Plants that coat wiper arms hang them on racks, and people still lift those racks onto an overhead conveyor. A loaded rack weighs 50 kg, so the job injures backs and sets the pace of the line. These plants need a floor-mounted six-axis industrial robot arm, complete with the tool that picks up the rack. It works two shifts in dusty halls that are hosed down.

The rack is lifted by a round cross bar, 14 mm thick, on a round upright stem of 18 mm. If power or air fails, the arm must hold still and keep the rack. If control fails, the three main axes must be caught before castings or cables are damaged.

The maker builds machinery from castings, sheet and bar. It can't grind gear teeth or age light alloys. It expects to sell 400 a year, at a works cost of €30,000 without the separate control cabinet.

| Need | Target or limit |
|---|---|
| Payload | 50 kg rack |
| Reach, upright axis to wrist centre | 2,100 mm nominal, within 5 mm |
| Cross bar height, 1,400 mm from the upright axis, tool level | 700 to 2,300 mm above the floor |
| Swing | whole turn, ±180° |
| Pick, half turn, set down, return | 12 s |
| Rack out of place sideways | ±10 mm |
| Repeatability at the wrist | ±0.1 mm |
| Overrun of a main axis at full speed | caught, castings unharmed |
| Mass, complete | 800 kg |
| Footprint on the floor | within 950 mm square |
| Sealing | IP65, wrist IP67 |
| Tool face | ISO 9409-1-100-6-M8 |
| Supplies | 400 V three-phase, air at 6 bar |

# The design

**What the rack asks of each axis**

I start at the cross bar, because its distance from the wrist sets the drives. The tool has to clear its own screws and leave room for a gate, which puts the bar 406 mm in front of the tool face and 571 mm from the wrist centre. The rack then loads the wrist with 490 N × 0.571 m = 280 N m. With a 12 kg fork and the wrist head I estimate 350 N m on J4 and on J5.

For reach I take 200 mm from the upright axis to the shoulder, 930 mm to the elbow, and a forearm of 950 mm along and 190 mm up. That makes 200 + 930 + 969 = 2,099 mm. At full stretch the rack alone asks 490 × 2.47 = 1,210 N m of J2. With the arm's own weight I estimate 3,960 N m.

The shoulder lies 440 mm above the base. Standing on the floor, the arm would need 1,911 mm from shoulder to wrist to lift the bar to 2,300 mm, and it has 1,899 mm. So it stands on a riser of 275 mm. I weld this from four square tubes and two plates, since a taller iron base would cost more. Its floor plate is 820 mm square with anchors 700 mm apart. J2's peak of 9,300 N m alone then pulls 9,300 / 0.7 / 2 = 6.6 kN on each of two anchors.

**Where the motors go**

One option drives the elbow from the shoulder through a parallel link. That takes 45 kg of motor and reducer off the elbow, or 410 N m off J2. But J3 has to swing from −62° (bar at 700 mm) to +79° (full stretch), which is 141°. At both ends the link would stand within 20° of its dead centre, where its lever is a third of full. I put the motor on the elbow and accept the load on J2.

The wrist motors could sit behind the elbow and drive through nested shafts. These would fill the hollow forearm, which I want for cables. Placed across the root of the wrist fork, 633 mm ahead of the elbow, two motors of 4.75 kg add 9.5 × 9.81 × 0.633 = 59 N m to J3, under 4% of its rating. They go there.

The forearm lies in the plane of the upright axis, above the lower arm's head, so it can't fold past that arm. J3 gets −77° to +115°, which covers the job. The J1 motor stands beside the lower arm's path, so the arm keeps to one side of it for the first 360 mm and only then curves across the forearm's plane to carry the elbow drive.

**Drives**

The cost aim allows two motor sizes: 4.4 kW for J1 to J3 and 1.25 kW for J4 to J6. All reducers are bought cycloidal units with their own main bearings. J2 is rated at 3,720 N m and J3 at 1,600. At full stretch the rack takes 490 × 1.54 = 755 of J3's, which leaves 845 for the weight of forearm and tool. J4 gives 4 N m × 123.6 × 0.8 = 395 N m and J5 gives 4 × 131 × 0.75 = 393, both against 350. J6 gives 220 N m; with the tool upright the rack hangs in line with its axis, and only swinging loads it. J1 carries no weight, only inertia, and peaks at 4,900 N m.

J1 and J4 have a spur stage before a hollow reducer, so that cables pass through the middle. In the wrist, a pinion, three idlers and a wheel run along each prong. One train enters the J5 reducer. The other drives a shaft into the head and turns J6 through a mitre pair. The head is held on both sides, by the J5 reducer and by a 6814 ball bearing.

We can't grind teeth, so the spur gears are hobbed and only their teeth are induction hardened, which keeps their size. Putting each reducer last divides their play. On J1, 0.2 mm at a radius of 107.5 mm, divided by 36, is 0.11 mm in all at 2,100 mm.

**Castings, and screws in soft metal**

At 400 a year, sand castings beat weldments: the hollow, curved links would need long welding and then the same machining. Base, turret and lower arm are ductile iron. In aluminium, with under half the stiffness, the lower arm's 11 mm wall would have to grow to about 26 mm for a tenth less mass.

Beyond the elbow, each kilogram at the wrist costs J2 up to 18.6 N m at full stretch. There the housing, tube, fork and head are A356. We can't age it, so it stays soft. An M12 screw at 70 kN would press 630 MPa under its head. A steel ring on the J3 joint spreads twelve of them to 840 kN / 12,000 mm² = 70 MPa. The J4 output and the fork's root get such rings too.

**A whole turn, and still a stop**

A fixed stop on J1 would take its own width out of the turn. Instead a striker under the turret pushes a sliding dog 31 mm either way, so the axis keeps ±180°. In an overrun one of two stainless tubes in the dog folds up. I estimate 4.7 kJ absorbed against 4.4 kJ at full speed. A motor still driving at its peak adds 4,900 × 0.04 / 0.193 = 1,016 J, which is too much. J2 and J3 have steel blocks with urethane pads, half a degree beyond their ranges.

**Catching the rack**

The fork has two steel tines with 22 mm slots that flare to 40 mm. An 18 mm stem may therefore be (40 − 18) / 2 = 11 mm off. The bar drops into a groove in the upper tine. Two 10 mm bolts close the slots behind the stem. A spring shuts them and air opens them, so lost air keeps the rack. Their 30 mm stroke draws the tips 2 mm clear of the slot.

**Cables and air**

The harness rises through J1, enters the lower arm along the J2 axis and loops round the elbow. Through J4 the wires lie loose over 770 mm, so one turn twists them 360 / 0.77 = 470° a metre. The wrist's part unplugs at a bracket on the elbow. Tool air passes along the J6 axis through a thin pipe and a rotary union.

**Building and servicing it**

Turret, J1 reducer and base are joined first and set on the riser. Then come the J1 motor, the J2 drive, the lower arm, the J3 drive and the elbow. The wrist is built on a bench and bolted to the forearm tube. A covered hand hole in the lower arm reaches the harness tie, and each gear chamber has a grease nipple and an outlet plug. Two foot screws can be tightened only with the turret swung aside, and the fork's ten screws need an angled key.

**Check against the brief**

- Payload 50 kg: met by the arm, missed by the fork, whose welds don't yet last at full speed. At full stretch J2 needs about 3,960 N m to hold still, where its motor gives 28 × 162 = 4,536 and its reducer bears up to 9,300. The reducer's 3,720 is a rating for steady running, and with the bar 1,400 mm out J2 needs under 3,960 × 1.2 / 2.47 = 1,924. Running at full stretch all day would shorten the reducer's life. J3 needs under 3,960 − 410 − 490 × 0.93 = 3,094 to hold still, and gets 28 × 141 = 3,948; whether its rating of 1,600 covers steady running has to be worked out.
- Reach: met, 2,099 mm.
- Bar height: met. The wrist is 633 mm from the shoulder at the bottom and 1,654 mm at the top, within 401 to 1,899 mm.
- Swing: met, ±180°.
- Cycle: to be tested; the planned moves add up to 9.9 s.
- Rack out of place: met, ±11 mm.
- Repeatability: to be tested.
- Overrun: missed on J2, and on J1 if its motor still drives. J2's block takes about 245 kN, and a full-speed crash brings about 350 kN. Before release J2's pads must be replaced by buffers that fold below 245 kN; their length has to be worked out and may narrow J2's range. J1 needs tubes that take 5.4 kJ or a surer motor cut-off, and J3's crash force has to be set against the 100 kN of its lugs; both are then to be tested.
- Power or air lost: met. The J2 brake holds 43 × 162 = 6,970 N m, J3's 6,060, and J4's and J5's over 600 each, against at most 3,960 and 350.
- Mass: met, about 726 kg.
- Footprint: met, 820 mm square.
- Sealing: missed at the base. Hose water can run down the J1 sleeve, which is open round the harness, into the base, and this opens into the connector box with the battery board. The sleeve needs a seal that lets the harness turn. The rest is to be tested.
- Tool face: met, six M8 on a 100 mm circle and a 63 mm recess.
- Supplies: met, with 400 V motors and a 6 bar gate cylinder.
- Two shifts: not shown; gear, reducer and cable life has to be worked out.
- Works cost: not costed; that has to follow before release. Two motor sizes, sand castings and the welded riser serve it.

Three weak spots remain. By estimate the fork's welds last only if the rack is carried upright at about the planned pace. A crack could drop the rack, so before release the fork's plates and welds must be enlarged to last at full speed and with the rack tilted by the 20° that the control allows; the sizes have to be worked out, and their weight eats into J5's spare 43 N m. While the gate is shut, the control keeps the fork within 20° of level, since the bar lies in an open groove and would fall out if the fork were turned over. The groove is 8 mm deep and the bar's centre lies 7 mm above its floor, so at that tilt the groove's wall still holds the bar. The J1 pinion runs at 12 m/s on unground flanks. Its noise and wear have to be tested, and the pair bought ground if it fails. J2's 21 A is high for a 6 mm² core in a full bundle, and relies on the other wires running below their limits. Before release the bundle's heat has to be measured with all axes at full load, and J2 gets thicker cores and a larger motor plug if the insulation runs too hot. None of these changes is in the model yet: it still has J2's urethane pads, J1's present tubes and open sleeve, the fork's plates and welds at their present sizes, and J2's 6 mm² cores and smaller motor plug.

design.py (build123d, millimetres) builds the pieces and their assembly, and ends with product, the parts list, where each made piece names the folder of its shop programs. Its other words: bodies: what moves as one, the first standing still; joins: how the copies of a body hold; joints: a tree, each at 0 in the pose drawn; stops: copies that meet at the end of a range; couples: gears, screws, belts and cables; followers: pushed along until they touch; order: each copy with the way it comes from, and how far; show: about six seconds of the product at work; stands: false if it is held, hung or bolted down; mounted: what a wall, door or bench holds; pushed: stays until it is moved on; carries: the load of its use; yearly: how many are made in a year; spec: the ratings, loads, sizes and flows of such a product; drives: what moves each axis; tools: tool points with their payload; harnesses: wires and cables with their ends, holds and runs, cut to length. Part 1 of 5:

FILE: design.py
"""Six-axis handling robot, 50 kg at 2,100 mm, on its riser, with a rack fork.

Links are drawn with x forward, y to the side of the shoulder motor and z up. Motors and reducers have the output on +z.
"""
import math
from bisect import bisect
from collections import namedtuple
from functools import cache
from itertools import accumulate

from build123d import *


# ---------------------------------------------------------------- kinds of feature

Hole = namedtuple("Hole", "face points d depth tapped through", defaults=(False, False))
Gear = namedtuple("Gear", "module teeth start end")
Circle_of = namedtuple("Circle_of", "d count screw first")
Pin = namedtuple("Pin", "head shank length")
Reducer = namedtuple("Reducer", "flange spigot output length flange_top flange_seat case_bolts output_bolts shaft bore tail")
Motor = namedtuple("Motor", "square corners plate body bevel length cap cap_length spigot bolts shaft shoulder reach key tip_screw sockets")
PITCH = {3: 0.5, 4: 0.7, 5: 0.8, 6: 1, 8: 1.25, 10: 1.5, 12: 1.75, 16: 2, 20: 2.5}
CLEAR = {3: 3.4, 4: 4.5, 5: 5.5, 6: 6.6, 8: 9, 10: 11, 12: 13.5, 16: 17.5, 20: 22}
HEAD = {3: 5.5, 4: 7, 5: 8.5, 6: 10, 8: 13, 10: 16, 12: 18, 16: 24, 20: 30}
KEY_RISE = {5: 2, 10: 3}  # DIN 6885: a key's height above its shaft, by its width
X, Y, Z = Vector(1, 0, 0), Vector(0, 1, 0), Vector(0, 0, 1)
UP, DOWN = (Align.CENTER, Align.CENTER, Align.MIN), (Align.CENTER, Align.CENTER, Align.MAX)
CENTRE = [(0, 0)]


def face(x, y, z, normal):
    return Plane((x, y, z), x_dir=Y if abs(normal.X) > 0.9 else X, z_dir=normal)


def polar(radius, angle, about=(0, 0)):
    return about[0] + radius * math.cos(math.radians(angle)), about[1] + radius * math.sin(math.radians(angle))


def ring(circle):
    return [polar(circle.d / 2, circle.first + 360 * k / circle.count) for k in range(circle.count)]


def corners(a, b):
    return [(a / 2, b / 2), (-a / 2, b / 2), (-a / 2, -b / 2), (a / 2, -b / 2)]


def seat(plane, d, depth):
    return Hole(plane, CENTRE, d, depth)


def tapped(plane, circle, depth, through=False):
    return Hole(plane, ring(circle), circle.screw, depth, True, through)


def cleared(plane, circle, depth):
    return Hole(plane, ring(circle), CLEAR[circle.screw], depth, False, True)


def pinned(plane, circle, pin, pressed=False):
    """The reamed hole of a dowel's head, or of its pressed shank, midway between two screws of a bolt circle."""
    return Hole(plane, [polar(circle.d / 2, circle.first - 180 / circle.count)], pin.shank if pressed else pin.head, pin.length / 2 + 1)


def mark(x, y, z, normal):
    """A drilled zero mark. At an axis's zero it lines up with its mate, which tells the encoder its turn."""
    return seat(face(x, y, z, normal).offset(1), 3, 3)


def apart(a, b):
    return a.module * (a.teeth + b.teeth) / 2


def tip(gear):
    return gear.module * (gear.teeth + 2) / 2


def eased(points, size=0.5, sharp=()):
    """A turned outline (radius, z; anticlockwise) with a lead-in chamfer on each square outer corner, but for those at the heights in sharp."""
    out = []
    for a, b, c in zip(points[-1:] + points, points, points[1:] + points[:1]):
        u, v = (Vector(b) - Vector(a)).normalized(), (Vector(c) - Vector(b)).normalized()
        out += [(b[0] - size * u.X, b[1] - size * u.Y), (b[0] + size * v.X, b[1] + size * v.Y)] if u.cross(v).Z > 0.99 and b[0] and b[1] not in sharp else [b]
    return out


# ---------------------------------------------------------------- axes

SIDE_VIEW = face(0, 0, 0, -Y)  # x and z as they are; its normal is -y
SHOULDER_OUT, SHOULDER_UP = 200, 440
LOWER_ARM = 930
FOREARM_UP, FOREARM = 190, 950
WRIST = 165
SWIVEL, FOREARM_DIP, ROLL, BEND, TWIST = 62, 9.5, 18, 26, -20
J2_RANGE, J3_RANGE, OVERRUN = (-105, 140), (-77, 115), 0.5  # forward from upright, and upward from square; the stops' pads touch so far beyond
STOCK = 3  # machining allowance on castings
PILOT = 4  # how far a reducer's output sits in the link that it carries
PLAY, WIDE_PLAY = 0.04, 0.08  # off the diameter of a small spigot, and of one over 135 mm
LEAD_IN, SEAL_LEAD_IN, LEAD_ANGLE = 2, 1, 20  # the cone by which an O-ring, or a lip seal, enters its bore
EDGE_BREAK = 0.3  # comes off the cut edges that a hand meets: by cutter or tumbler, and by file where neither reaches; they are drawn square
BACKLASH = 0.08  # of spur gears, in modules
BIG_PIN, SMALL_PIN, TOOL_PIN = Pin(10, 6, 24), Pin(6, 4, 16), Pin(8, 5, 16)  # the shouldered dowels that clock the base, each reducer, each link and the tool
PRONG_PIN = Pin(4, 6, 22)  # that of the J5 output goes head first through the prong, where the J5 bush shuts it in
PIN_GRIP, PIN_PLAY = 0.02, 0.02  # a dowel's shank is so much over size, and a round head so much under
DIAMOND_PLAY, DIAMOND_LAND, DIAMOND_ANGLE = 0.08, 0.2, 30  # a diamond head is so much under size; the width of its lands, in diameters; the lean of its flats

# ---------------------------------------------------------------- bought drives

BIG_MOTOR = Motor(176, 230, 16, 160, 36, 160, 90, 30, 114.3, Circle_of(200, 4, 12, 45), 35, 45, 70, 10, 12, (32, 64, 25))
SMALL_MOTOR = Motor(80, 104, 9, 80, 24, 170, 66, 27, 70, Circle_of(90, 4, 6, 45), 16, 22, 26, 5, 6, (26, 44, 22))
MOTOR_NOSE, MOTOR_SHOULDER = 3, 5
J1_REDUCER = Reducer(347, 280, 240, 102, 68, 92, Circle_of(316, 10, 16, 17), Circle_of(190, 12, 16, 15), 112, 84, 4)
J2_REDUCER = Reducer(295, 245, 215, 106, 51, 78, Circle_of(270, 16, 12, 0), Circle_of(165, 12, 16, 15), 50, BIG_MOTOR.shaft + PLAY, 18)
J3_REDUCER = Reducer(238, 192, 165, 104, 21, 45, Circle_of(215, 16, 10, 11.25), Circle_of(125, 12, 12, 15), 50, BIG_MOTOR.shaft + PLAY, 99)
J4_REDUCER = Reducer(222, 182, 150, 68, 15, 33, Circle_of(204, 12, 8, 15), Circle_of(104, 12, 10, 15), 68, 43, 30)
J5_REDUCER = Reducer(159, 136, 118, 57, 16, 28, Circle_of(147, 16, 6, 11.25), Circle_of(94, 14, 8, 0), 32, 17, 8)
J6_REDUCER = Reducer(133, 108, 96, 56, 16, 28, Circle_of(121, 8, 6, 22.5), Circle_of(78, 6, 8, 30), 32, 17, 8)
O_RING, O_RING_AT, O_RING_GROOVE, END_COVER = 2, 5, 1.5, 2.5
MOTOR_RING, J3_MOTOR_RING, FACE_GROOVE = 125, 160, 3  # the O-rings under the main motors, and their groove's width
J1_FACE_RING, J4_FACE_RING, J5_FACE_RING = 150, 84, 60  # the O-rings under the outputs that grease reaches
WRIST_RING, WRIST_RING_SEAT = 1.5, (SMALL_MOTOR.spigot + 4.2, 1.15)  # the O-ring round a wrist motor's spigot
GASKET_SHEET, GASKET, LIP_GRIP = 1, 0.8, 0.3  # a flat gasket as cut and as squeezed; how far a seal's lip is spread

# ---------------------------------------------------------------- riser and base

FLOOR_PLATE, RISER_TOP, RISER_PLATE, TOP_PLATE, TOP_BLANK = 820, 580, 15, 18.5, 20
LEG, LEG_WALL, LEG_HEIGHT, LEG_PITCH = 160, 6, 241.5, 340
RISER = RISER_PLATE + LEG_HEIGHT + TOP_PLATE
ANCHORS = Hole(face(0, 0, RISER_PLATE, Z), corners(700, 700), 22, RISER_PLATE, False, True)
LEG_VENTS = Hole(ANCHORS.face, corners(LEG_PITCH, LEG_PITCH), CLEAR[6], RISER_PLATE, False, True)  # they take the fixture's screws, and then vent the welded legs
FOOT, FOOT_HEIGHT, DRUM_HEIGHT = 398, 22, 140
FOOT_POINTS = corners(290, 360) + corners(360, 290)
RISER_THREADS = Hole(face(0, 0, TOP_PLATE, Z), FOOT_POINTS, 16, TOP_PLATE, True, True)
FOOT_SPOTS = Hole(face(0, 0, FOOT_HEIGHT + STOCK, Z), FOOT_POINTS, 34, STOCK)
FOOT_HOLES = Hole(face(0, 0, FOOT_HEIGHT, Z), FOOT_POINTS, CLEAR[16], FOOT_HEIGHT, False, True)
RISER_PINS = Hole(RISER_THREADS.face, [(168, 168), (-168, 168)], BIG_PIN.shank, TOP_PLATE, False, True)
FOOT_PINS = Hole(face(0, 0, 0, -Z), [(x, -y) for x, y in RISER_PINS.points], BIG_PIN.head, BIG_PIN.length / 2 + 1)
J1_FACE, DECK_UNDER = 94, 74
BASE_PILOT = seat(face(0, 0, J1_FACE + PILOT, Z), J1_REDUCER.output, PILOT)
BASE_BOLT_SEAT = seat(face(0, 0, DECK_UNDER - STOCK, -Z), 222, STOCK)
BASE_BOLTS = cleared(face(0, 0, DECK_UNDER, -Z), J1_REDUCER.output_bolts, J1_FACE - DECK_UNDER)
BASE_PIN = pinned(face(0, 0, J1_FACE, Z), J1_REDUCER.output_bolts, BIG_PIN, pressed=True)
J1_SLEEVE_D, J1_SLEEVE_FLANGE, J1_SLEEVE_BOLTS = 80, 6, Circle_of(100, 4, 6, 45)
SLEEVE_RING, SLEEVE_GROOVE = round(J1_SLEEVE_D - 2 * O_RING_GROOVE), (8, 11)  # the O-ring between the sleeve and the base
BASE_BORE = seat(face(0, 0, DECK_UNDER, -Z), J1_SLEEVE_D, J1_FACE - DECK_UNDER)
BASE_SLEEVE_THREADS = tapped(face(0, 0, DECK_UNDER, -Z), J1_SLEEVE_BOLTS, 12)
TROUGH = 86  # the floor of the trough round the reducer
BASE_FIXINGS = tapped(face(0, 0, TROUGH, Z), Circle_of(308, 4, 8, 45), 15, True)  # they take the fixture's screws and are then plugged
BASE_DRAINS = [Hole(Plane((*polar(193, angle), TROUGH + 3), z_dir=polar(1, angle)), CENTRE, 8, 26) for angle in (120, 165)]  # through the drum's wall
BASE_CLIP = Hole(face(0, -134, 59, -Y), CENTRE, 6, 12, True)  # on a boss just behind the hatch
BASE_CLIP_SEAT = Hole(BASE_CLIP.face.offset(STOCK + 1), [(0, -3)], 28, STOCK + 1)
BASE_SIDE, BASE_BACK = face(0, -196, 52, -Y), face(220, 0, 0, X)
HATCH, HATCH_WINDOW, HATCH_SHEET = (160, 72), (120, 38), 2
HATCH_THREADS = Hole(BASE_SIDE, corners(140, 52), 5, 10, True)
BOX_THREADS = Hole(BASE_BACK, [(76, 30), (76, 76), (-76, 76), (-76, 30)], 8, 15, True)
BOX_SPAN, BOX_SPLIT, BOX_HEIGHT, BOX_MIDDLE, BOX_DEPTH, BOX_WALL, BOX_FLOOR = (-190, 230), -20, 174, 90, 80, 7, 8
BOX_RIM, BOX_SHEET = BASE_BACK.offset(BOX_DEPTH), 4
BATTERY_PLATE, SOCKET_PLATE = BOX_SPLIT - BOX_SPAN[0], BOX_SPAN[1] - BOX_SPLIT
BATTERY_MIDDLE, SOCKET_MIDDLE = BOX_SPLIT - BATTERY_PLATE / 2, BOX_SPLIT + SOCKET_PLATE / 2
PLATE_INSET = 20
PLATE_THREADS = Hole(BOX_RIM, [(middle + u, BOX_MIDDLE + v) for middle, width in ((BATTERY_MIDDLE, BATTERY_PLATE), (SOCKET_MIDDLE, SOCKET_PLATE))
                               for u, v in corners(width - PLATE_INSET, BOX_HEIGHT - PLATE_INSET)], 5, 10, True)
BOX_SPOTS = Hole(BASE_BACK.offset(BOX_FLOOR + 2), BOX_THREADS.points, 22, 2)
BOX_HOLES = Hole(BASE_BACK.offset(BOX_FLOOR), BOX_THREADS.points, CLEAR[8], BOX_FLOOR, False, True)
EARTH_THREAD = Hole(BASE_BACK.offset(22), [(40, 140)], 6, 12, True)
SOCKETS, SOCKET_CUTOUT, SOCKET_SCREWS = [(-62, -22), (-7, -22), (48, -22)], (35, 65), corners(32, 83)  # heavy-duty size 10B
AIR_PORTS, AIR_PORT_D = [(58, -18), (58, -52)], 14
BOARD, BOARD_AT, BOARD_HOLES, BOARD_POST = (90, 70, 1.6), (-15, 28), corners(80, 60), 8
CELL_HOLDERS, HOLDER_PEGS = [(-14, 22), (-14, 0)], (10.425, 27.375)  # holders for 2/3 A lithium cells

# The J1 stop: the turret's striker drives a dog along a slot, so that the axis keeps its whole turn. In an overrun one of the dog's two tubes
# folds up against the slot's end: 100 kN over 40 mm, with the dog's friction 4.7 kJ. Tube and pad are then renewed.
STRIKER_R, STRIKER_STEP, STRIKER_SPAN, STRIKER_ARC = 193, 18, (177, 212), 64
STRIKER_PLATE, STRIKER_SKIRT, STRIKER_NOSE = 40, 24, 24
STRIKER_SINKS = Hole(face(0, 0, STRIKER_SKIRT, Z), [polar(STRIKER_R, STRIKER_STEP * (k + 0.5)) for k in range(-2, 2)], 19, 14)
STRIKER_HOLES = Hole(STRIKER_SINKS.face.offset(-STRIKER_SINKS.depth), STRIKER_SINKS.points, CLEAR[12], STRIKER_SKIRT - STRIKER_SINKS.depth, False, True)
DOG_SEAT, DOG_LAND, DOG_WAY, DOG_PLAY = face(184, 0, 128, Z), (124, 252), 38, 0.3
DOG_SIDE, DOG_LENGTH, DOG_WEB, DOG_HORN = DOG_WAY - DOG_PLAY, 74, 30, (24, 34, 70)
CRUSH_TUBE, CRUSH_WALL, CRUSH_LENGTH, DOG_PAD = 25, 2.5, 62, 3
DOG_CUPS = [seat(face(0, side * DOG_LENGTH / 2, DOG_SIDE / 2, Y * side), 33, 19) for side in (-1, 1)]  # room for the tubes' folds
DOG_SOCKETS = [seat(cup.face, CRUSH_TUBE + 0.1, (DOG_LENGTH - DOG_WEB) / 2) for cup in DOG_CUPS]
DOG_TRAVEL = (DOG_HORN[1] + STRIKER_NOSE) / 2 + 2
DOG_SLOT, DOG_SLOT_CORNER = DOG_WEB + 2 * (CRUSH_LENGTH + DOG_TRAVEL + DOG_PAD), 6
KEEPER, KEEPER_SLOT = (70, 246, 8), DOG_SLOT - DOG_LENGTH + DOG_HORN[1]
KEEPER_THREADS = Hole(DOG_SEAT, [(x, y) for x in (-27, 27) for y in (-104, -40, -20, 0, 20, 40, 104)], 8, 15, True)  # close where the struck dog's heel lifts
KEEPER_HOLES = Hole(face(0, 0, KEEPER[2], Z), KEEPER_THREADS.points, CLEAR[8], KEEPER[2], False, True)
BASE_MARK, STRIKER_MARK = mark(-189, 0, 132, -X), mark(STRIKER_SPAN[1], 0, STRIKER_PLATE - 6, X)

# ---------------------------------------------------------------- turret

TURRET_R, TURRET_UNDER, TURRET_DECK = 212, J1_FACE + J1_REDUCER.flange_seat, 240
J1_WHEEL, J1_PINION = Gear(2.5, 86, 0, 18), Gear(2.5, 24, 120, 141)
J1_WHEEL_BOLTS = Circle_of(98, 8, 6, 0)
J1_MOTOR_BEARING, J1_MOTOR_UP = 109, 340
J1_MOTOR_AT = polar(apart(J1_WHEEL, J1_PINION), J1_MOTOR_BEARING)
J1_MOTOR_SEAT = face(*J1_MOTOR_AT, J1_MOTOR_UP, Z)
J1_MOTOR_LEDGE = 37  # the milled seat ends here, in a cast relief
J2_FACE, MOTOR_SIDE = 34, 165
TOWER_CREST = 130
TOWER_WINDOW, WINDOW_FILLET = [(216, 254, 16), (262, 300, 12), (90, 330, 12), (38, 274, 12), (38, 250, 12)], 12  # the cored cable way under the shoulder
TOWER_ROWS = [(194, -158, 158, 48, 192, (2, 5)), (225, -160, 250, 46, 199, (2.4, 6)), (260, -150, 288, 46, 203, (3, 6)),
              (300, -122, 314, 60, 206, (3.6, 5)), (335, -40, 328, 88, 206, (4, 4)), (380, 48, 338, 112, 204, (4, 3)), (430, 62, 338, 116, 198, (3, 3))]
TURRET_CASE_SEAT = seat(face(0, 0, TURRET_UNDER, -Z), J1_REDUCER.spigot, 12)
TURRET_CASE_THREADS = tapped(face(0, 0, TURRET_UNDER, -Z), J1_REDUCER.case_bolts, 24)
TURRET_PIN = pinned(TURRET_CASE_SEAT.face, J1_REDUCER.case_bolts, BIG_PIN)
STRIKER_THREADS = Hole(TURRET_CASE_SEAT.face, [polar(STRIKER_R, STRIKER_STEP * (k + 0.5)) for k in range(-8, 8)], 12, 18, True)  # further strikers narrow the swing
TURRET_SEAL_SEAT = seat(face(0, 0, 226, -Z), 100, 9)
TURRET_BORE = seat(face(0, 0, 235, -Z), J1_SLEEVE_D + 2, 11)
TURRET_CLIPS = Hole(face(0, 0, 238, Z), [(82, -52), (-80, 4)], 6, 12, True, True)
TURRET_GREASE = Hole(face(0, 0, 238, Z), [(-30, -92), (98, 15)], 6, 12, True, True)
RIM_LANDS, RIM_LAND = (-95, 95), (32, 44)
RIM_THREADS = Hole(face(0, 206, TURRET_UNDER + 24, Y), [(x, v) for x in RIM_LANDS for v in (-11, 11)], 8, 12, True)
J1_SPIGOT = seat(J1_MOTOR_SEAT, BIG_MOTOR.spigot, 6)
J1_MOTOR_THREADS = tapped(J1_MOTOR_SEAT, BIG_MOTOR.bolts, 17)
J1_BEARING, J1_BEARING_AT = (55, 80, 13), 84  # bearing 6911 carries the pinion beside its teeth; its outer ring floats
J1_BEARING_SEAT = seat(J1_MOTOR_SEAT.offset(8 - J1_BEARING_AT), J1_BEARING[1], J1_BEARING[2] + 9)
J2_CASE = face(SHOULDER_OUT, J2_FACE + J2_REDUCER.flange_seat, SHOULDER_UP, -Y)
J2_CASE_FACE = seat(J2_CASE.offset(STOCK + 1), J2_REDUCER.flange + 3, STOCK + 1)
J2_CASE_SEAT = seat(J2_CASE, J2_REDUCER.spigot, 29)
J2_CASE_THREADS = tapped(J2_CASE, J2_REDUCER.case_bolts, 21)
J2_CASE_PIN = pinned(J2_CASE, J2_REDUCER.case_bolts, BIG_PIN)
TURRET_MARK = mark(SHOULDER_OUT + 152.5, 118, SHOULDER_UP, X)
J2_MOTOR_SEAT = face(SHOULDER_OUT, MOTOR_SIDE, SHOULDER_UP, Y)
J2_RECESS = seat(J2_MOTOR_SEAT.offset(46), 236, 46)
J2_SPIGOT = seat(J2_MOTOR_SEAT, BIG_MOTOR.spigot, 23)
J2_MOTOR_THREADS = tapped(J2_MOTOR_SEAT, BIG_MOTOR.bolts, 22, True)
J2_GREASE = Hole(J2_MOTOR_SEAT, [(0, -103), (-103, 0)], 6, 22, True, True)

# ---------------------------------------------------------------- lower arm

ARM_WALL, HUB_R = 11, 136
ARM_ROWS = [(-32, -180, 30, 128, 128), (10, -184, 34, 133, 133), (90, -180, 36, 127, 126), (180, -168, 37, 110, 104), (280, -158, 37, 98, 90), (360, -140, 38, 93, 85),
            (440, -102, 52, 91, 84), (540, -45, 78, 90, 86), (640, -8, 104, 92, 92), (740, 2, 124, 103, 103), (830, 3, 136, 118, 118), (930, 6, 138, 127, 127)]
ARM_FACE = seat(face(0, J2_FACE + PILOT + 8, 0, Y), 372, 8)
ARM_PILOT = seat(face(0, J2_FACE + PILOT, 0, Y), J2_REDUCER.output, PILOT)
ARM_HUB, ARM_HUB_BORE, ARM_SCOOP = 26, 108, 108
ARM_BOLT_SEAT = seat(face(0, J2_FACE - ARM_HUB - STOCK - 1, 0, -Y), 196, STOCK + 1)
ARM_BOLTS = cleared(face(0, J2_FACE - ARM_HUB, 0, -Y), J2_REDUCER.output_bolts, ARM_HUB)
ARM_PIN = pinned(face(0, J2_FACE, 0, Y), J2_REDUCER.output_bolts, BIG_PIN, pressed=True)
ARM_SPOTS = Hole(face(0, 36, 215, Y), [(-70, 0), (76, 0)], 28, 7.5)
ARM_MARKS = [mark(HUB_R + 1, 32, 0, X), mark(-HUB_R, 6, LOWER_ARM, -X)]
STOP_R, STOP_STEP, STOP_ANGLE = 150, 9, -60
STOP_BLOCK, STOP_PAD = (50, 38, 40), (30, 36, 30)
STOP_REACH = STOP_BLOCK[0] / 2 + STOP_PAD[0]
STOP_OUT, STOP_HALF = polar(STOP_R, STOP_STEP / 2)
STOP_POCKET, STOP_SUNK = (STOP_BLOCK[0] + 0.1, STOP_BLOCK[1] + 12, 6), 8  # the pocket's wall takes the blow off the block's screws
STOP_SEATS = [Plane(side.location * Rot(0, 0, angle - 90) * Pos(0, STOP_OUT, -STOP_SUNK))
              for side, angle in ((ARM_PILOT.face, STOP_ANGLE), (face(0, 2, LOWER_ARM, -Y), -90))]
STOP_SINKS = Hole(face(0, 0, STOP_BLOCK[2], Z), [(-STOP_HALF, 0), (STOP_HALF, 0)], 19, 12)
STOP_HOLES = Hole(STOP_SINKS.face.offset(-STOP_SINKS.depth), STOP_SINKS.points, CLEAR[12], STOP_BLOCK[2] - STOP_SINKS.depth, False, True)
STOP_THREADS = [Hole(floor, STOP_SINKS.points, 12, 20, True) for floor in STOP_SEATS]
ARM_STOP_THREADS = Hole(ARM_PILOT.face, [polar(STOP_R, STOP_ANGLE - STOP_STEP * (k + 0.5)) for k in range(2, 7)], 12, 16, True)  # for further stops, which narrow the range
FIXED_STOP_ANGLE, FIXED_STOP_PLATE, FIXED_STOP_BOLTS = 225, 45, (9, 10, 11)  # it shares three screws of the J2 reducer's flange
FIXED_STOP_SINKS = Hole(face(0, 0, FIXED_STOP_PLATE, Z), [ring(J2_REDUCER.case_bolts)[k] for k in (-1, 0, 1)], 19, 20)
FIXED_STOP_HOLES = Hole(face(0, 0, 25, Z), FIXED_STOP_SINKS.points, CLEAR[12], 25, False, True)
FIXED_STOP_RELIEF = Hole(face(0, 0, 0, -Z), [polar(208, 35)], 100, 14)  # clears the J1 motor
FIXED_STOP_INNER, FIXED_STOP_TAIL = J2_REDUCER.spigot / 2 + 1.5, (160, 150, 13)  # its two low tails, over which the pads pass: radius, arc, height
FIXED_STOP_EYES = Hole(face(0, 0, FIXED_STOP_TAIL[2], Z), [ring(J2_REDUCER.case_bolts)[k] for k in (-3, -2, 2, 3)],
                       HEAD[12] + 0.5, FIXED_STOP_TAIL[2], False, True)  # keyed on the heads of four more screws, so that seven take the blow: 430 kN
SHIELD_FACE, SHIELD_SHEET = face(0, -188, 0, -Y), 4
SHIELD_THREADS = Hole(SHIELD_FACE, [(-50, 130), (0, 130), (50, 130)], 6, 12, True)
SHOULDER_GLAND, SHOULDER_GUIDE = 50, 38  # a split gland, whose hole the plugs pass; the harness turns freely in its smooth bore
ARM_BRIDGE, BRIDGE = (-78, 42, 620), (24, 4)  # a cast loop in the hollow, to which the harness is tied
HAND_FACE, HAND_HOLE = Plane(face(-90, 6, 515, -X).location * Rot(0, 0, 22)), (72, 120, 32)  # in the arm's back, just under the loop
ARM_COVER, ARM_COVER_SHEET = (96, 144, 14), 2
ARM_COVER_THREADS = Hole(HAND_FACE, corners(74, 122), 5, 10, True)
J3_CASE = face(0, 0, LOWER_ARM, -Y)
J3_CASE_FACE = seat(J3_CASE.offset(8), 2 * HUB_R + 6, 8)
J3_CASE_SEAT = seat(J3_CASE, J3_REDUCER.spigot, 62)
J3_CASE_THREADS = tapped(J3_CASE, J3_REDUCER.case_bolts, 19)
J3_CASE_PIN = pinned(J3_CASE, J3_REDUCER.case_bolts, BIG_PIN)
J3_MOTOR_SEAT = face(0, MOTOR_SIDE, LOWER_ARM, Y)
J3_MOTOR_FACE = seat(J3_MOTOR_SEAT.offset(8), 2 * HUB_R, 8)
J3_SPIGOT = seat(J3_MOTOR_SEAT, BIG_MOTOR.spigot, 28)
J3_MOTOR_THREADS = tapped(J3_MOTOR_SEAT, BIG_MOTOR.bolts, 17)
J3_GREASE = Hole(J3_MOTOR_SEAT, [(99, 0), (0, 99)], 6, 27, True, True)
ARM_FIXINGS = [cleared(plane, Circle_of(136, 6, 6, 30), depth) for plane, depth in ((ARM_PILOT.face.offset(5), 40), (J3_MOTOR_SEAT.offset(5), 34))]  # for the fixture
ARM_FIXING_SINKS = [Hole(plane, ARM_FIXINGS[0].points, 16, depth) for plane, depth in ((ARM_FIXINGS[0].face, 14), (ARM_FIXINGS[1].face, 10), (ARM_BOLT_SEAT.face, 9))]
ARM_CLIP_R, ARM_CLIP_ANGLES = 114, (185, 265)
ARM_CLIPS = Hole(J3_MOTOR_SEAT, [polar(ARM_CLIP_R, angle) for angle in ARM_CLIP_ANGLES], 6, 12, True)

# ---------------------------------------------------------------- elbow and forearm

# Steel rings (bore, outside, thickness) spread the main screws' preload over the aluminium links, to under 85 MPa. The screws are tightened to:
# J3 output, M12, 70 kN; J4 output, M10, 36 kN; J4 case, fork and J5 output, M8, 24 kN.
J3_CLAMP, J4_CLAMP, FORK_CLAMP, FORK_CLAMP_ARC = (90, 160, 8), (80, 124, 6), (147, 184, 6), 162  # the fork's ring is in two halves
J3_FACE, CHEEK = -J3_REDUCER.flange_seat, 22
CHEEK_OUTLINE = [(0, 0, 128), (172, 55, 60), (154, 190, 60), (0, 172, 50), (-84, 164, 32), (-102, 136, 32)]
J3_LUG = (80, 64)  # the thickness of the front and the rear lug, which meet the J3 stop's pads with up to 100 kN
J3_LUGS = [Plane(SIDE_VIEW.offset(2).location * Rot(0, 0, side * OVERRUN - 90 - limit) * Pos(STOP_R + 1, side * (STOP_REACH + thick / 2)))
           for limit, side, thick in zip(J3_RANGE, (1, -1), J3_LUG)]
ELBOW_FACE = seat(face(0, J3_FACE + PILOT + STOCK + 1, 0, Y), J3_REDUCER.flange + 8, STOCK + 1)
ELBOW_PILOT = seat(face(0, J3_FACE + PILOT, 0, Y), J3_REDUCER.output, PILOT)
ELBOW_BOLT_SEAT = seat(face(0, J3_FACE - CHEEK - STOCK - 1, 0, -Y), J3_CLAMP[1] + 4, STOCK + 1)
ELBOW_BOLTS = cleared(face(0, J3_FACE - CHEEK, 0, -Y), J3_REDUCER.output_bolts, CHEEK)
ELBOW_FIXINGS = Hole(ELBOW_BOLT_SEAT.face, [(-66, 150), (198, 52)], CLEAR[6], 34, False, True)  # for the fixture
ELBOW_PIN = pinned(face(0, J3_FACE, 0, Y), J3_REDUCER.output_bolts, BIG_PIN, pressed=True)
J4_WHEEL, J4_PINION = Gear(2, 76, 0, 16), Gear(2, 20, 62, 80)
J4_WHEEL_BOLTS = Circle_of(56, 6, 5, 0)
J4_FACE, BARREL_R = 248, 112
J4_CASE = face(J4_FACE - J4_REDUCER.flange_seat, 0, FOREARM_UP, X)
J4_CASE_FACE = seat(J4_CASE.offset(20), 2 * BARREL_R + 4, 20)
J4_CASE_SEAT = seat(J4_CASE, J4_REDUCER.spigot, 38)
J4_CASE_PIN = pinned(J4_CASE, J4_REDUCER.case_bolts, SMALL_PIN)
J4_CASE_THREADS = tapped(J4_CASE, J4_REDUCER.case_bolts, 29)
J4_SEAL_SEAT = seat(face(126, 0, FOREARM_UP, X), 52, 8)
J4_SLEEVE_D = 40
J4_BORE = seat(face(118, 0, FOREARM_UP, X), J4_SLEEVE_D + 2, 8)
J4_MOTOR_UP = FOREARM_UP + apart(J4_WHEEL, J4_PINION)
J4_MOTOR_SEAT = face(70, 0, J4_MOTOR_UP, -X)
J4_MOTOR_LEDGE = J4_MOTOR_UP - SMALL_MOTOR.square / 2 - 3  # the milled seat ends here
J4_SPIGOT = seat(J4_MOTOR_SEAT, SMALL_MOTOR.spigot, 6)
J4_RING_SEAT = seat(J4_MOTOR_SEAT, *WRIST_RING_SEAT)
J4_MOTOR_THREADS = tapped(J4_MOTOR_SEAT, SMALL_MOTOR.bolts, 13)
J4_BEARING, J4_BEARING_AT = (35, 62, 14), 28  # bearing 6007 carries the pinion beside its teeth; its outer ring floats
J4_BEARING_SEAT = seat(J4_MOTOR_SEAT, J4_BEARING[1], J4_BEARING_AT + J4_BEARING[2] + 1)
ELBOW_MARKS = [mark(-128, J3_FACE - 3, 0, -X), mark(J4_CASE.origin.X - 7, BARREL_R, FOREARM_UP, Y)]  # the mate of the second is the seam of the forearm's shells
J4_GREASE = Hole(face(0, 100, FOREARM_UP, Y), [(162, -24), (162, 24)], 6, 12, True)
CARRIER_UP, CARRIER_SHEET, CARRIER_SPAN, CARRIER_HALF = 342, 5, (100, 436), 56
CARRIER_THREADS = Hole(face(167, 0, CARRIER_UP, Z), corners(64, 56), 6, 13, True)
WING_ROOT, WING_TILT, WING_SPAN, WING_NECK, WING_LENGTH, WING_RADIUS = 80, 53, (110, 335), 238, 100, 5
HOOD_SHEET, HOOD_RADIUS, HOOD_GAP = 1.2, 1.2, 0.3
REAR_HOOD, REAR_HOOD_AT, REAR_POST = (138, 112, 80), 170, 80
FRONT_HOOD, FRONT_HOOD_AT, FRONT_POST = (194, 120, 98), 343, 50
REAR_WALLS, FRONT_WALLS = (0, 90, 180, 270), (0, 90, 270)
REAR_POSTS, FRONT_POSTS = [(-50, 0), (50, 0)], [(-75, 0), (75, 0)]
FRONT_HOOD_HOLE = Hole(face(45, -FRONT_HOOD[1] / 2, 44, -Y), CENTRE, CLEAR[5], HOOD_SHEET)  # a spare fixing, closed by a screw
IO_BOX, IO_BOX_AT = (225, 135, 45), (222, 33)
IO_BOX_SCREWS = [(74, 45), (-98, -5), (-72, 17), (-72, 43), (85, -5)]  # the first two also hold clips, the next two the plug bracket
IO_BOX_END, IO_SOCKETS_UP = face(1 - IO_BOX[0] / 2, 0, 0, -X), 12
ANGLE_SHEET = 1.5  # of the plug bracket and the plug guard, which are bent on a radius of this
PLUG_BRACKET, PLUG_BRACKET_AT = (38, 36, 84), (-44, 30)  # foot, leg, width; under the wing, where the wrist's harness plugs into the arm's
PLUG_PITCH, PLUG_UP, PLUG_THREAD, PLUG_SOCKET = 28, 22, 16, (16, 10)  # three bulkhead sockets M17: how far they stand before and behind the leg's face
PLUG_GUARD, PLUG_GUARD_AT, PLUG_GUARD_SCREWS = (16, 70, 68), (-4, 40), [(10, -26), (10, 26)]  # foot, roof, width; over the signal box's plugs
BAY_MOUTH, BAY_MOUTH_R = face(-45.5, 0, FOREARM_UP, -X), 26  # cored; a split grommet closes it round the wrist's harness
SADDLE_CLIP = Hole(face(22, 88, 184, Y), CENTRE, 6, 12, True)
VALVE, VALVE_AT, VALVE_SCREWS = (90, 22, 35), (345, 24), [(-20, 0), (20, 0)]
HOSE_WAY, HOSE_WAY_UP = 26, 22  # a notch in both ends of the rear hood, so that it lifts off the hose
EDGE_STRIP = (1.5, 5, 4)  # its back, the reach of its lips, its width
SPOOL_START, SPOOL_LENGTH, SPOOL_D, SPOOL_WALL, SPOOL_FLANGE, SPOOL_SPIGOT = J4_FACE - PILOT, 221, 186, 36, 16, 140
SPOOL_BOLTS = Circle_of(166, 10, 8, 18)
SPOOL_REAR_HOLES = cleared(face(0, 0, SPOOL_WALL, Z), J4_REDUCER.output_bolts, SPOOL_WALL - PILOT)
SPOOL_FRONT_HOLES = cleared(face(0, 0, SPOOL_LENGTH - SPOOL_FLANGE, -Z), SPOOL_BOLTS, SPOOL_FLANGE)
SPOOL_PINS = [pinned(face(0, 0, PILOT, -Z), J4_REDUCER.output_bolts, SMALL_PIN, pressed=True), pinned(face(0, 0, SPOOL_LENGTH, Z), SPOOL_BOLTS, SMALL_PIN, pressed=True)]
SHELL_SHEET, SHELL_ARC, SHELL_INSET = 1.5, 179, 8
SHELL_ROW = [SHELL_INSET + k * (SPOOL_LENGTH - 2 * SHELL_INSET) / 3 for k in range(4)]  # along a shell's middle; the inner two stand on bosses of the tube's waist
SHELL_SCREWS = [(angle, z) for angle in (-72, 72) for z in SHELL_ROW[::3]] + [(0, z) for z in SHELL_ROW]

# ---------------------------------------------------------------- wrist

FORK_ROOT, FORK_GAP, FORK_FLOOR, FORK_OUT = SPOOL_START + SPOOL_LENGTH - FOREARM, 92, 105, 128
THROAT, THROAT_R = -195, 65
GEAR_PLANE = 110
WRIST_WHEEL, IDLER, WRIST_PINION = Gear(2, 30, 0, 14), Gear(2, 45, 0, 14), Gear(2, 24, 18, 32)
TRAIN = [WRIST_WHEEL, IDLER, IDLER, IDLER, WRIST_PINION]
TRAIN_BEARINGS = (184, 190, 192, 197)
TRAIN_AT = list(accumulate(zip(TRAIN, TRAIN[1:], TRAIN_BEARINGS), lambda at, mesh: polar(apart(*mesh[:2]), mesh[2], at), initial=(0, 0)))
FORK_ROWS = [(-452, 95, 95, 2), (-420, 97, 97, 2.1), (-380, 101, 101, 2.6), (-320, 108, 108, 4.5), (-250, 108, 108, 6), (-150, 99, 106, 6), (-60, 70, 100, 5)]
PRONG_OUTLINE = [(0, 0, 85), (-362, -32, 36), (-360, -64, 40), (-250, -40, 64)]
HEEL_DRAFT, MOTOR_BAY, BAY_FILLET = 6, (-378, -273), 7  # a heel carries each prong's rear end down into the body, behind the motor's bay
COVER_SHEET = 6
COVER_THREADS = Hole(face(0, 0, FORK_OUT, Z), [polar(74, 0), polar(74, 60), (-30, 67), (-120, 46), (-215, 23), (-300, 3), (-380, -28),
                                               (-372, -88), (-286, -95), (-195, -89), (-90, -81), polar(74, -65)], 5, 11, True)
COVER_GREASE = Hole(face(0, 0, COVER_SHEET, Z), [(30, 28), (-296, -46)], 6, COVER_SHEET, True, True)
WHEEL_POCKET = seat(face(0, 0, FORK_OUT, Z), 112, FORK_OUT - FORK_FLOOR)
IDLER_POCKETS = Hole(face(0, 0, FORK_OUT, Z), TRAIN_AT[1:4], 99, FORK_OUT - FORK_FLOOR)
PINION_POCKET = Hole(face(0, 0, FORK_OUT, Z), TRAIN_AT[4:], SMALL_MOTOR.spigot, FORK_OUT - FORK_GAP + STOCK + 1)
IDLER_HOLES = Hole(face(0, 0, FORK_FLOOR, Z), TRAIN_AT[1:4], 12, 15)
WRIST_MOTOR_SEAT = face(*TRAIN_AT[4], FORK_GAP, -Z)
FORK_RING_SEAT = seat(WRIST_MOTOR_SEAT, *WRIST_RING_SEAT)
WRIST_MOTOR_THREADS = tapped(WRIST_MOTOR_SEAT, SMALL_MOTOR.bolts, 19)
MOTOR_LEDGE, WEB = (108, 20), 17  # the milled seat: length, height; half the web between the motors
TRUNNION_SEAT = seat(face(0, 0, FORK_FLOOR, Z), 104, 4)
TRUNNION_BORE = seat(face(0, 0, FORK_FLOOR - 4, Z), 76, 13)
TRUNNION_BOLTS = Circle_of(90, 6, 5, 30)
TRUNNION_THREADS = tapped(TRUNNION_BORE.face, TRUNNION_BOLTS, 9, True)
J5_FACE = FORK_GAP + 1  # the reducer's seat is back-faced in the set-up that bores its prong
J5_SEAT = seat(face(0, 0, STOCK + 2 - J5_FACE, Z), J5_REDUCER.output + 2, STOCK + 2)
J5_BUSH_BORE = seat(face(0, 0, -FORK_FLOOR, -Z), TRUNNION_BORE.d, 17)
J5_BOLTS = Hole(J5_BUSH_BORE.face, [at for at in ring(J5_REDUCER.output_bolts) if math.dist(at, TRAIN_AT[1]) > tip(IDLER) + 8],
                CLEAR[8], FORK_FLOOR - J5_FACE, False, True)  # none under the first idler
J5_PIN = pinned(J5_BUSH_BORE.face, J5_REDUCER.output_bolts, PRONG_PIN, pressed=True)._replace(depth=J5_BOLTS.depth, through=True)
FORK_MARK = mark(86, 0, FORK_GAP + 5, X)
ROOT_FACE = face(FORK_ROOT, 0, 0, -X)
ROOT_SEAT = seat(ROOT_FACE, SPOOL_SPIGOT, 8)
ROOT_THREADS = tapped(ROOT_FACE, SPOOL_BOLTS, 30)
ROOT_PIN = pinned(ROOT_FACE, SPOOL_BOLTS, SMALL_PIN)
WEB_CLIP = Hole(face(-266, -9, -17, Y), CENTRE, 6, 11, True, True)  # on a rib between the motor bays, where a driver reaches it
WEB_CLIP_SEAT = Hole(WEB_CLIP.face.offset(STOCK), [(0, -9)], 44, STOCK)
GUARD_SHEET, GUARD_ARC, GUARD_WIDTH = 1.5, 45, 170
GUARD_THREADS = Hole(face(THROAT, 0, 0, X), [(-45, 0), (45, 0)], 4, 9, True)
HOSE, HOSE_GLAND = 4, 8  # the tool's air hose, and the gland by which it leaves the throat
THROAT_PORT = Hole(GUARD_THREADS.face, CENTRE, HOSE_GLAND, 17, True, True)
HEAD_R, HEAD_BACK, HEAD_FRONT, EAR_TOP, EAR_BOTTOM, HEAD_BLOCK = 89, 80, 144, 60, -28, 62
GEAR_CASE = (52, HEAD_BLOCK - 2)  # the radii of the cast wall round the mitre gears
J5_CASE = face(0, 0, J5_REDUCER.flange_seat - J5_FACE, -Z)
J5_MOUTH = seat(face(0, 0, -HEAD_R, -Z), J5_REDUCER.flange + 2, HEAD_R + J5_CASE.origin.Z)
J5_CASE_SEAT = seat(J5_CASE, J5_REDUCER.spigot, 30)
J5_FLOOR = J5_CASE.origin.Z + J5_CASE_SEAT.depth - 2  # as cast
J5_CASE_THREADS = tapped(J5_CASE, J5_REDUCER.case_bolts, 20)
J5_CASE_PIN = pinned(J5_CASE, J5_REDUCER.case_bolts, SMALL_PIN)
EAR_BEARING, EAR_BEARING_AT, EAR_SEAL = (70, 90, 10), 68, (70, 90, 10)  # bearing 6814, and the lip seal outside it
EAR_SEAT = seat(face(0, 0, HEAD_R, Z), 89.98, HEAD_R - EAR_BEARING_AT)  # N7
EAR_BORE = seat(face(0, 0, EAR_BEARING_AT, Z), 84, 9)
J6_FACE = 150
J6_CASE = face(J6_FACE - J6_REDUCER.flange_seat, 0, 0, X)
J6_MOUTH = seat(face(HEAD_FRONT, 0, 0, X), 140, HEAD_FRONT - J6_CASE.origin.X)
J6_CASE_SEAT = seat(J6_CASE, J6_REDUCER.spigot, 30)
J6_CASE_THREADS = tapped(J6_CASE, J6_REDUCER.case_bolts, 20)
J6_CASE_PIN = pinned(J6_CASE, J6_REDUCER.case_bolts, SMALL_PIN)
J6_BUSH_SEAT, J6_BUSH_FLANGE, J6_BUSH_BOLTS = seat(J6_CASE.offset(-J6_CASE_SEAT.depth), 100, 12), 6, Circle_of(88, 4, 5, 45)
J6_BUSH_THREADS = tapped(J6_BUSH_SEAT.face.offset(-J6_BUSH_SEAT.depth), J6_BUSH_BOLTS, 12)
SEAL_RING_BOLTS, SEAL_RING_HEIGHT = Circle_of(155, 6, 4, 0), 10
SEAL_RING_THREADS = tapped(J6_MOUTH.face, SEAL_RING_BOLTS, 10)
SEAL_RING_SINKS = Hole(face(0, 0, SEAL_RING_HEIGHT, Z), ring(SEAL_RING_BOLTS), 8, 5)
SEAL_RING_HOLES = cleared(face(0, 0, 5, Z), SEAL_RING_BOLTS, 5)
WRIST_HOOD_SHEET, WRIST_HOOD_LEG, WRIST_HOOD_GAP = 1.5, 68, 4
PORT_FLAT, PORT_SPOT, GREASE_AT = GEAR_CASE[1] - 2, 14, 10
HEAD_GREASE = [Hole(face(GREASE_AT, side * PORT_FLAT, z, Y * side), CENTRE, 6, 10, True, True) for side, z in ((-1, 40), (1, -10))]  # inlet and outlet
AIR_PORT = Hole(face(-PORT_FLAT, 0, 0, -X), CENTRE, 5, 5, True)
AIR_PIPE, AIR_PIPE_SPAN = (2, 3), (-52, 148)  # it leads the tool's air along the J6 axis, through the hollow mitre shaft
AIR_PIPE_HOLE = Hole(AIR_PORT.face, CENTRE, AIR_PIPE[1] + 0.1, 19, False, True)
HEAD_PORTS = [*HEAD_GREASE, AIR_PORT]
HEAD_MARK, SEAL_RING_MARK = mark(94, 0, HEAD_R, Z), mark(0, 74, SEAL_RING_HEIGHT, Z)
WRIST_HOOD_THREADS = [Hole(face(59, side * HEAD_BLOCK, (EAR_TOP + EAR_BOTTOM) / 2, Y * side), [(0, -36), (0, 36)], 4, 9, True) for side in (1, -1)]
BEVEL_MODULE, BEVEL_TEETH, BEVEL_WIDTH, BEVEL_SHOULDER, BEVEL_END = 4, 16, 10, 49, 120
WRIST_SHAFT, KEY_LENGTH, BEVEL_KEY_AT, J5_KEY_AT, INPUT_RECESS = 17, 20, 107, -60, 29
BEVEL_SHIM = (17.1, 22, 1)  # a pack behind each mitre gear's shoulder sets its mounting distance
BEVEL_BEARINGS = (BEVEL_SHOULDER + BEVEL_SHIM[2], 86)  # on the J6 axis the reducer's input stands in the place of the second
BEARING_SEAT, J5_SHANK, J6_WHEEL_HUB = 34.98, (-81, -46), (-14, 11)  # bearing 6003, N7
J5_BEARING, J5_BEARING_AT, J5_BUSH_FLANGE, J5_BUSH_FLOOR = (25, 47, 12), -13, (110, 4), 3.5  # bearing 6005 carries the J5 gear beside its teeth; its outer ring floats in the bush
TRUNNION_RING, TRUNNION_GROOVE = round(TRUNNION_BORE.d - 2 * O_RING_GROOVE), (94, 97)  # the O-ring between the trunnion and its prong
FLANGE_D, FLANGE_HEIGHT = 125, WRIST - J6_FACE

TOOL_BOLTS = Circle_of(100, 6, 8, 15)  # ISO 9409-1-100-6-M8; the holes are blind, as the seal lies behind them
FLANGE_PIN = pinned(face(0, 0, 0, -Z), J6_REDUCER.output_bolts, SMALL_PIN, pressed=True)
FLANGE_THREADS = tapped(face(0, 0, FLANGE_HEIGHT, Z), TOOL_BOLTS, 10)
FLANGE_DOWEL = Hole(face(0, 0, FLANGE_HEIGHT, Z), [polar(TOOL_BOLTS.d / 2, TOOL_BOLTS.first + 90)], TOOL_PIN.head, TOOL_PIN.length / 2 + 1)
FLANGE_MARK = seat(Plane((*polar(FLANGE_D / 2 + 1, TOOL_BOLTS.first + 90), 10), z_dir=polar(1, TOOL_BOLTS.first + 90)), 3, 3)
FLANGE_SINKS = Hole(face(0, 0, FLANGE_HEIGHT, Z), ring(J6_REDUCER.output_bolts), 13.5, 8.5)
FLANGE_HOLES = cleared(FLANGE_SINKS.face.offset(-FLANGE_SINKS.depth), J6_REDUCER.output_bolts, FLANGE_HEIGHT - FLANGE_SINKS.depth)
UNION_THREAD = Hole(face(0, 0, FLANGE_HEIGHT - 6, Z), CENTRE, 10, FLANGE_HEIGHT - 6, True, True)

# ---------------------------------------------------------------- rack fork

NECK, NECK_R, NECK_FLANGE, TOOL_PLATE, SOLE = 100, 35, 12, 8, 12
NECK_HOLES = cleared(face(0, 0, NECK_FLANGE, Z), TOOL_BOLTS, NECK_FLANGE)
NECK_DOWEL = Hole(NECK_HOLES.face, FLANGE_DOWEL.points, TOOL_PIN.shank, NECK_FLANGE, False, True)
TOOL_HALF, TOOL_UNDER, TOOL_WALL, TOOL_TOP, TOOL_NOSE = 55, -104, 185, 74, 360
TINE_ROOT, TINE_LENGTH, TINE_WIDTH, TINE_SHEET, TINE_LEVELS = 225, 220, 70, 20, (-58, 36)
TINE_HOLES = [(20, 0), (85, 0)]
TINE_BOLTS = Hole(face(0, 0, TINE_SHEET, Z), TINE_HOLES, 13, TINE_SHEET, False, True)
TINE_GROOVE_AT, TINE_GROOVE = 181, (16, 8)
POST_D = 36
TINE_SLOT, TINE_MOUTH, TINE_FLARE = (50, 22), 40, 30
NECK_RIB, NECK_RIB_ANGLES, GUSSET_OUT = 24, (-30, 210), 34
DRIVER_WAY = 14  # holes in line with the flange's screws
GATE_AT, GATE_BOLT, GATE_STROKE, GATE_OUT = 198, (10, 55), 30, 33  # two bolts that shut the tines' slots behind the rack's stem
GATE_WAY = Hole(face(GATE_AT, -TINE_WIDTH / 2 + 6, TINE_SHEET / 2, -Y), CENTRE, GATE_BOLT[0] + 0.5, TINE_WIDTH - 12, False, True)
CYLINDER, CYLINDER_AT, CYLINDER_BORE, CYLINDER_ROD, CYLINDER_NOSE = (40, 40, 70), 131, 25, 10, 6
CYLINDER_UP = TINE_LEVELS[1] - CYLINDER[1] / 2
CYLINDER_HOLES = Hole(TINE_BOLTS.face, [(CYLINDER_AT + u, v) for u, v in corners(30, 30)[::2]], CLEAR[5], TINE_SHEET, False, True)
YOKE_BAR, YOKE_SHEET = 17, 10
YOKE_HOLES = Hole(face(0, 0, YOKE_SHEET, Z), [(GATE_AT, level + TINE_SHEET / 2) for level in TINE_LEVELS], CLEAR[6], YOKE_SHEET, False, True)
YOKE_SOCKETS = Hole(face(0, 0, 0, -Z), [(x, -y) for x, y in YOKE_HOLES.points], GATE_BOLT[0], 5)  # a screw draws each bolt onto the floor of its socket
GATE_THREAD = Hole(face(0, 0, GATE_BOLT[1], Z), CENTRE, 6, 16, True)
YOKE_EYE = Hole(YOKE_HOLES.face, [(CYLINDER_AT, CYLINDER_UP)], CLEAR[6], YOKE_SHEET, False, True)

# ---------------------------------------------------------------- turned outlines (radius, z)


def tube(bore, outside, start, end, chamfer=0.5):
    return eased([(bore / 2, start), (outside / 2, start), (outside / 2, end), (bore / 2, end)], chamfer)


def pinion_outline(gear, motor, hub, recess, collar=None):
    """collar: where the inner ring of a bearing on the hub ends."""
    floor, r = motor.reach + 1, hub / 2
    neck = [(r, collar), (r + 2, collar), (r + 2, gear.start)] if collar else [(r, gear.start)]
    return eased([(motor.shaft / 2, MOTOR_SHOULDER), (r, MOTOR_SHOULDER), *neck, (tip(gear), gear.start),
                  (tip(gear), gear.end), (recess / 2, gear.end), (recess / 2, floor), (motor.shaft / 2, floor)])


def hob_run_out(gear, collar):
    """The groove between a pinion's collar and its teeth: diameter, and span."""
    return 2 * tip(gear) - 4.8 * gear.module, (collar + 3, gear.start)


def wheel_outline(gear, reducer, web):
    bore, pilot, rim = reducer.bore / 2, reducer.shaft / 2, tip(gear) - 6 * gear.module
    return eased([(bore, 0), (pilot, 0), (pilot, -3), (pilot + 6, -3), (pilot + 6, 0), (tip(gear), 0), (tip(gear), gear.end), (rim, gear.end), (rim, web), (bore, web)])


WHEEL_WEB = 9
J1_SLEEVE_R = (J1_SLEEVE_D - PLAY) / 2
J1_SLEEVE_BORE, J1_SLEEVE_END, J1_SLEEVE_CONE = 70, TURRET_DECK - DECK_UNDER, (2.3, 7)  # a sleeve's tip spreads its seal's lip on a cone to ISO 6194
J1_SLEEVE = eased([(J1_SLEEVE_BORE / 2, -J1_SLEEVE_FLANGE), (58, -J1_SLEEVE_FLANGE), (58, 0), (J1_SLEEVE_R, 0), (J1_SLEEVE_R, J1_SLEEVE_END - J1_SLEEVE_CONE[1]),
                   (J1_SLEEVE_R - J1_SLEEVE_CONE[0], J1_SLEEVE_END), (J1_SLEEVE_BORE / 2, J1_SLEEVE_END)], 1)
J1_WHEEL_BLANK, J4_WHEEL_BLANK = wheel_outline(J1_WHEEL, J1_REDUCER, WHEEL_WEB), wheel_outline(J4_WHEEL, J4_REDUCER, WHEEL_WEB)
J1_WHEEL_HOLES, J4_WHEEL_HOLES = (cleared(face(0, 0, WHEEL_WEB, Z), bolts, WHEEL_WEB) for bolts in (J1_WHEEL_BOLTS, J4_WHEEL_BOLTS))
JOURNAL_FIT = 0.01  # k5
J1_COLLAR, J4_COLLAR = J1_BEARING_AT + J1_BEARING[2], J4_BEARING_AT + J4_BEARING[2]
J1_PINION_BLANK = pinion_outline(J1_PINION, BIG_MOTOR, J1_BEARING[0] + JOURNAL_FIT, 41, J1_COLLAR)
J1_PINION_WASHER = tube(CLEAR[BIG_MOTOR.tip_screw], 40.5, 0, 6)
J4_PINION_BLANK = pinion_outline(J4_PINION, SMALL_MOTOR, J4_BEARING[0] + JOURNAL_FIT, 24, J4_COLLAR)
WRIST_PINION_BLANK = pinion_outline(WRIST_PINION, SMALL_MOTOR, 34, 24)
J4_SLEEVE_R = (J4_SLEEVE_D - PLAY) / 2
J4_SLEEVE_END, J4_SLEEVE_CONE = -134, (1.5, 5)
J4_SLEEVE = eased([(16.5, J4_SLEEVE_END), (J4_SLEEVE_R - J4_SLEEVE_CONE[0], J4_SLEEVE_END), (J4_SLEEVE_R, J4_SLEEVE_END + J4_SLEEVE_CONE[1]),
                   (J4_SLEEVE_R, SPOOL_WALL), (22, SPOOL_WALL), (22, SPOOL_WALL + 4), (16.5, SPOOL_WALL + 4)], 1, sharp=(SPOOL_WALL,))
SPOOL_WAIST, SPOOL_BORE = 144, 126
SPOOL = eased([(J4_SLEEVE_D / 2, PILOT), (J4_REDUCER.output / 2, PILOT), (J4_REDUCER.output / 2, 0), (SPOOL_D / 2, 0), (SPOOL_D / 2, SPOOL_FLANGE), (SPOOL_WAIST / 2, SPOOL_FLANGE),
               (SPOOL_WAIST / 2, SPOOL_LENGTH - SPOOL_FLANGE), (SPOOL_D / 2, SPOOL_LENGTH - SPOOL_FLANGE), (SPOOL_D / 2, SPOOL_LENGTH), ((SPOOL_SPIGOT - WIDE_PLAY) / 2, SPOOL_LENGTH),
               ((SPOOL_SPIGOT - WIDE_PLAY) / 2, SPOOL_LENGTH + PILOT), (SPOOL_BORE / 2, SPOOL_LENGTH + PILOT), (SPOOL_BORE / 2, SPOOL_WALL), (J4_SLEEVE_D / 2, SPOOL_WALL)],
              sharp=(SPOOL_FLANGE, SPOOL_LENGTH - SPOOL_FLANGE))
IDLER_BLANK = eased([(15, 0), (tip(IDLER), 0), (tip(IDLER), IDLER.end), (BEARING_SEAT / 2, IDLER.end), (BEARING_SEAT / 2, 2), (15, 2)])
PIN_SHANK, PIN_END = 12.03, FORK_OUT - FORK_FLOOR  # s6 in H7; the side cover keeps the pin from walking out
IDLER_PIN = eased([(0, -12), (PIN_SHANK / 2, -12), (PIN_SHANK / 2, 0), (11, 0), (11, 7), (8.5, 7), (8.5, PIN_END), (0, PIN_END)])
CIRCLIP_GROOVE = (16.2, 17, 1.1)  # DIN 471, 17 mm: diameter, start, width
J5_JOURNAL = J5_BEARING[0] + JOURNAL_FIT
J5_GEAR_BLANK = eased([(0, -81), (8.5, -81), (8.5, J5_SHANK[1]), (11.5, J5_SHANK[1]), (11.5, J5_BEARING_AT - 1), (J5_JOURNAL / 2, J5_BEARING_AT - 1), (J5_JOURNAL / 2, -1),
                       (15.5, -1), (15.5, 0), (tip(WRIST_WHEEL), 0), (tip(WRIST_WHEEL), WRIST_WHEEL.end), (0, WRIST_WHEEL.end)])
J5_GEAR_THREAD = Hole(face(0, 0, -81, -Z), CENTRE, 6, 12, True)
J5_BUSH_R, J5_BUSH_NOSE, J5_BUSH_END = (J5_BUSH_BORE.d - PLAY) / 2, J5_REDUCER.shaft / 2 + 6 - PLAY / 2, J5_BOLTS.depth + J5_BUSH_FLANGE[1]
J5_BUSH = eased([(14, -2.8), (J5_BUSH_NOSE, -2.8), (J5_BUSH_NOSE, 0.2), (J5_BUSH_R, 0.2), (J5_BUSH_R, J5_BOLTS.depth), (J5_BUSH_FLANGE[0] / 2, J5_BOLTS.depth),
                 (J5_BUSH_FLANGE[0] / 2, J5_BUSH_END), (J5_BEARING[1] / 2, J5_BUSH_END), (J5_BEARING[1] / 2, J5_BUSH_FLOOR), (14, J5_BUSH_FLOOR)])  # it ends clear of the reducer, so its flange clamps the prong
J5_BUSH_SEAL = face(0, 0, 0, -Z)  # the reducer's face, from which the O-ring's groove takes its depth
J5_BUSH_HOLES = J5_BOLTS._replace(face=face(0, 0, J5_BUSH_END, Z), depth=J5_BUSH_FLANGE[1])
J6_BUSH_R, J6_BUSH_NOSE, J6_BUSH_BORE = (J6_BUSH_SEAT.d - PLAY) / 2, BEVEL_SHOULDER - J6_BUSH_THREADS.face.origin.X, 35  # a 6003 floats in its nose, behind the mitre gear
J6_BUSH = eased([(J6_BUSH_BORE / 2, J6_BUSH_NOSE), (24, J6_BUSH_NOSE), (24, 0), (J6_BUSH_R, 0), (J6_BUSH_R, J6_BUSH_FLANGE), (J6_BUSH_BORE / 2, J6_BUSH_FLANGE)])
J6_BUSH_HOLES = cleared(face(0, 0, J6_BUSH_FLANGE, Z), J6_BUSH_BOLTS, J6_BUSH_FLANGE)
J6_WHEEL_BLANK = eased([(8.5, J6_WHEEL_HUB[0]), (11.3, J6_WHEEL_HUB[0]), (15, J6_WHEEL_HUB[0] + 2), (15, 0), (tip(WRIST_WHEEL), 0), (tip(WRIST_WHEEL), WRIST_WHEEL.end),
                        (12, WRIST_WHEEL.end), (12, J6_WHEEL_HUB[1]), (8.5, J6_WHEEL_HUB[1])])
EAR_JOURNAL, EAR_FLOAT = 69.98, 1  # bearing 6814, g6: its inner ring slides, as the reducer alone locates the head
TRUNNION_CONE, TRUNNION_SEATS = (59, 66), [(start, start + 10) for start in BEVEL_BEARINGS]  # the cone spreads the seal's lip
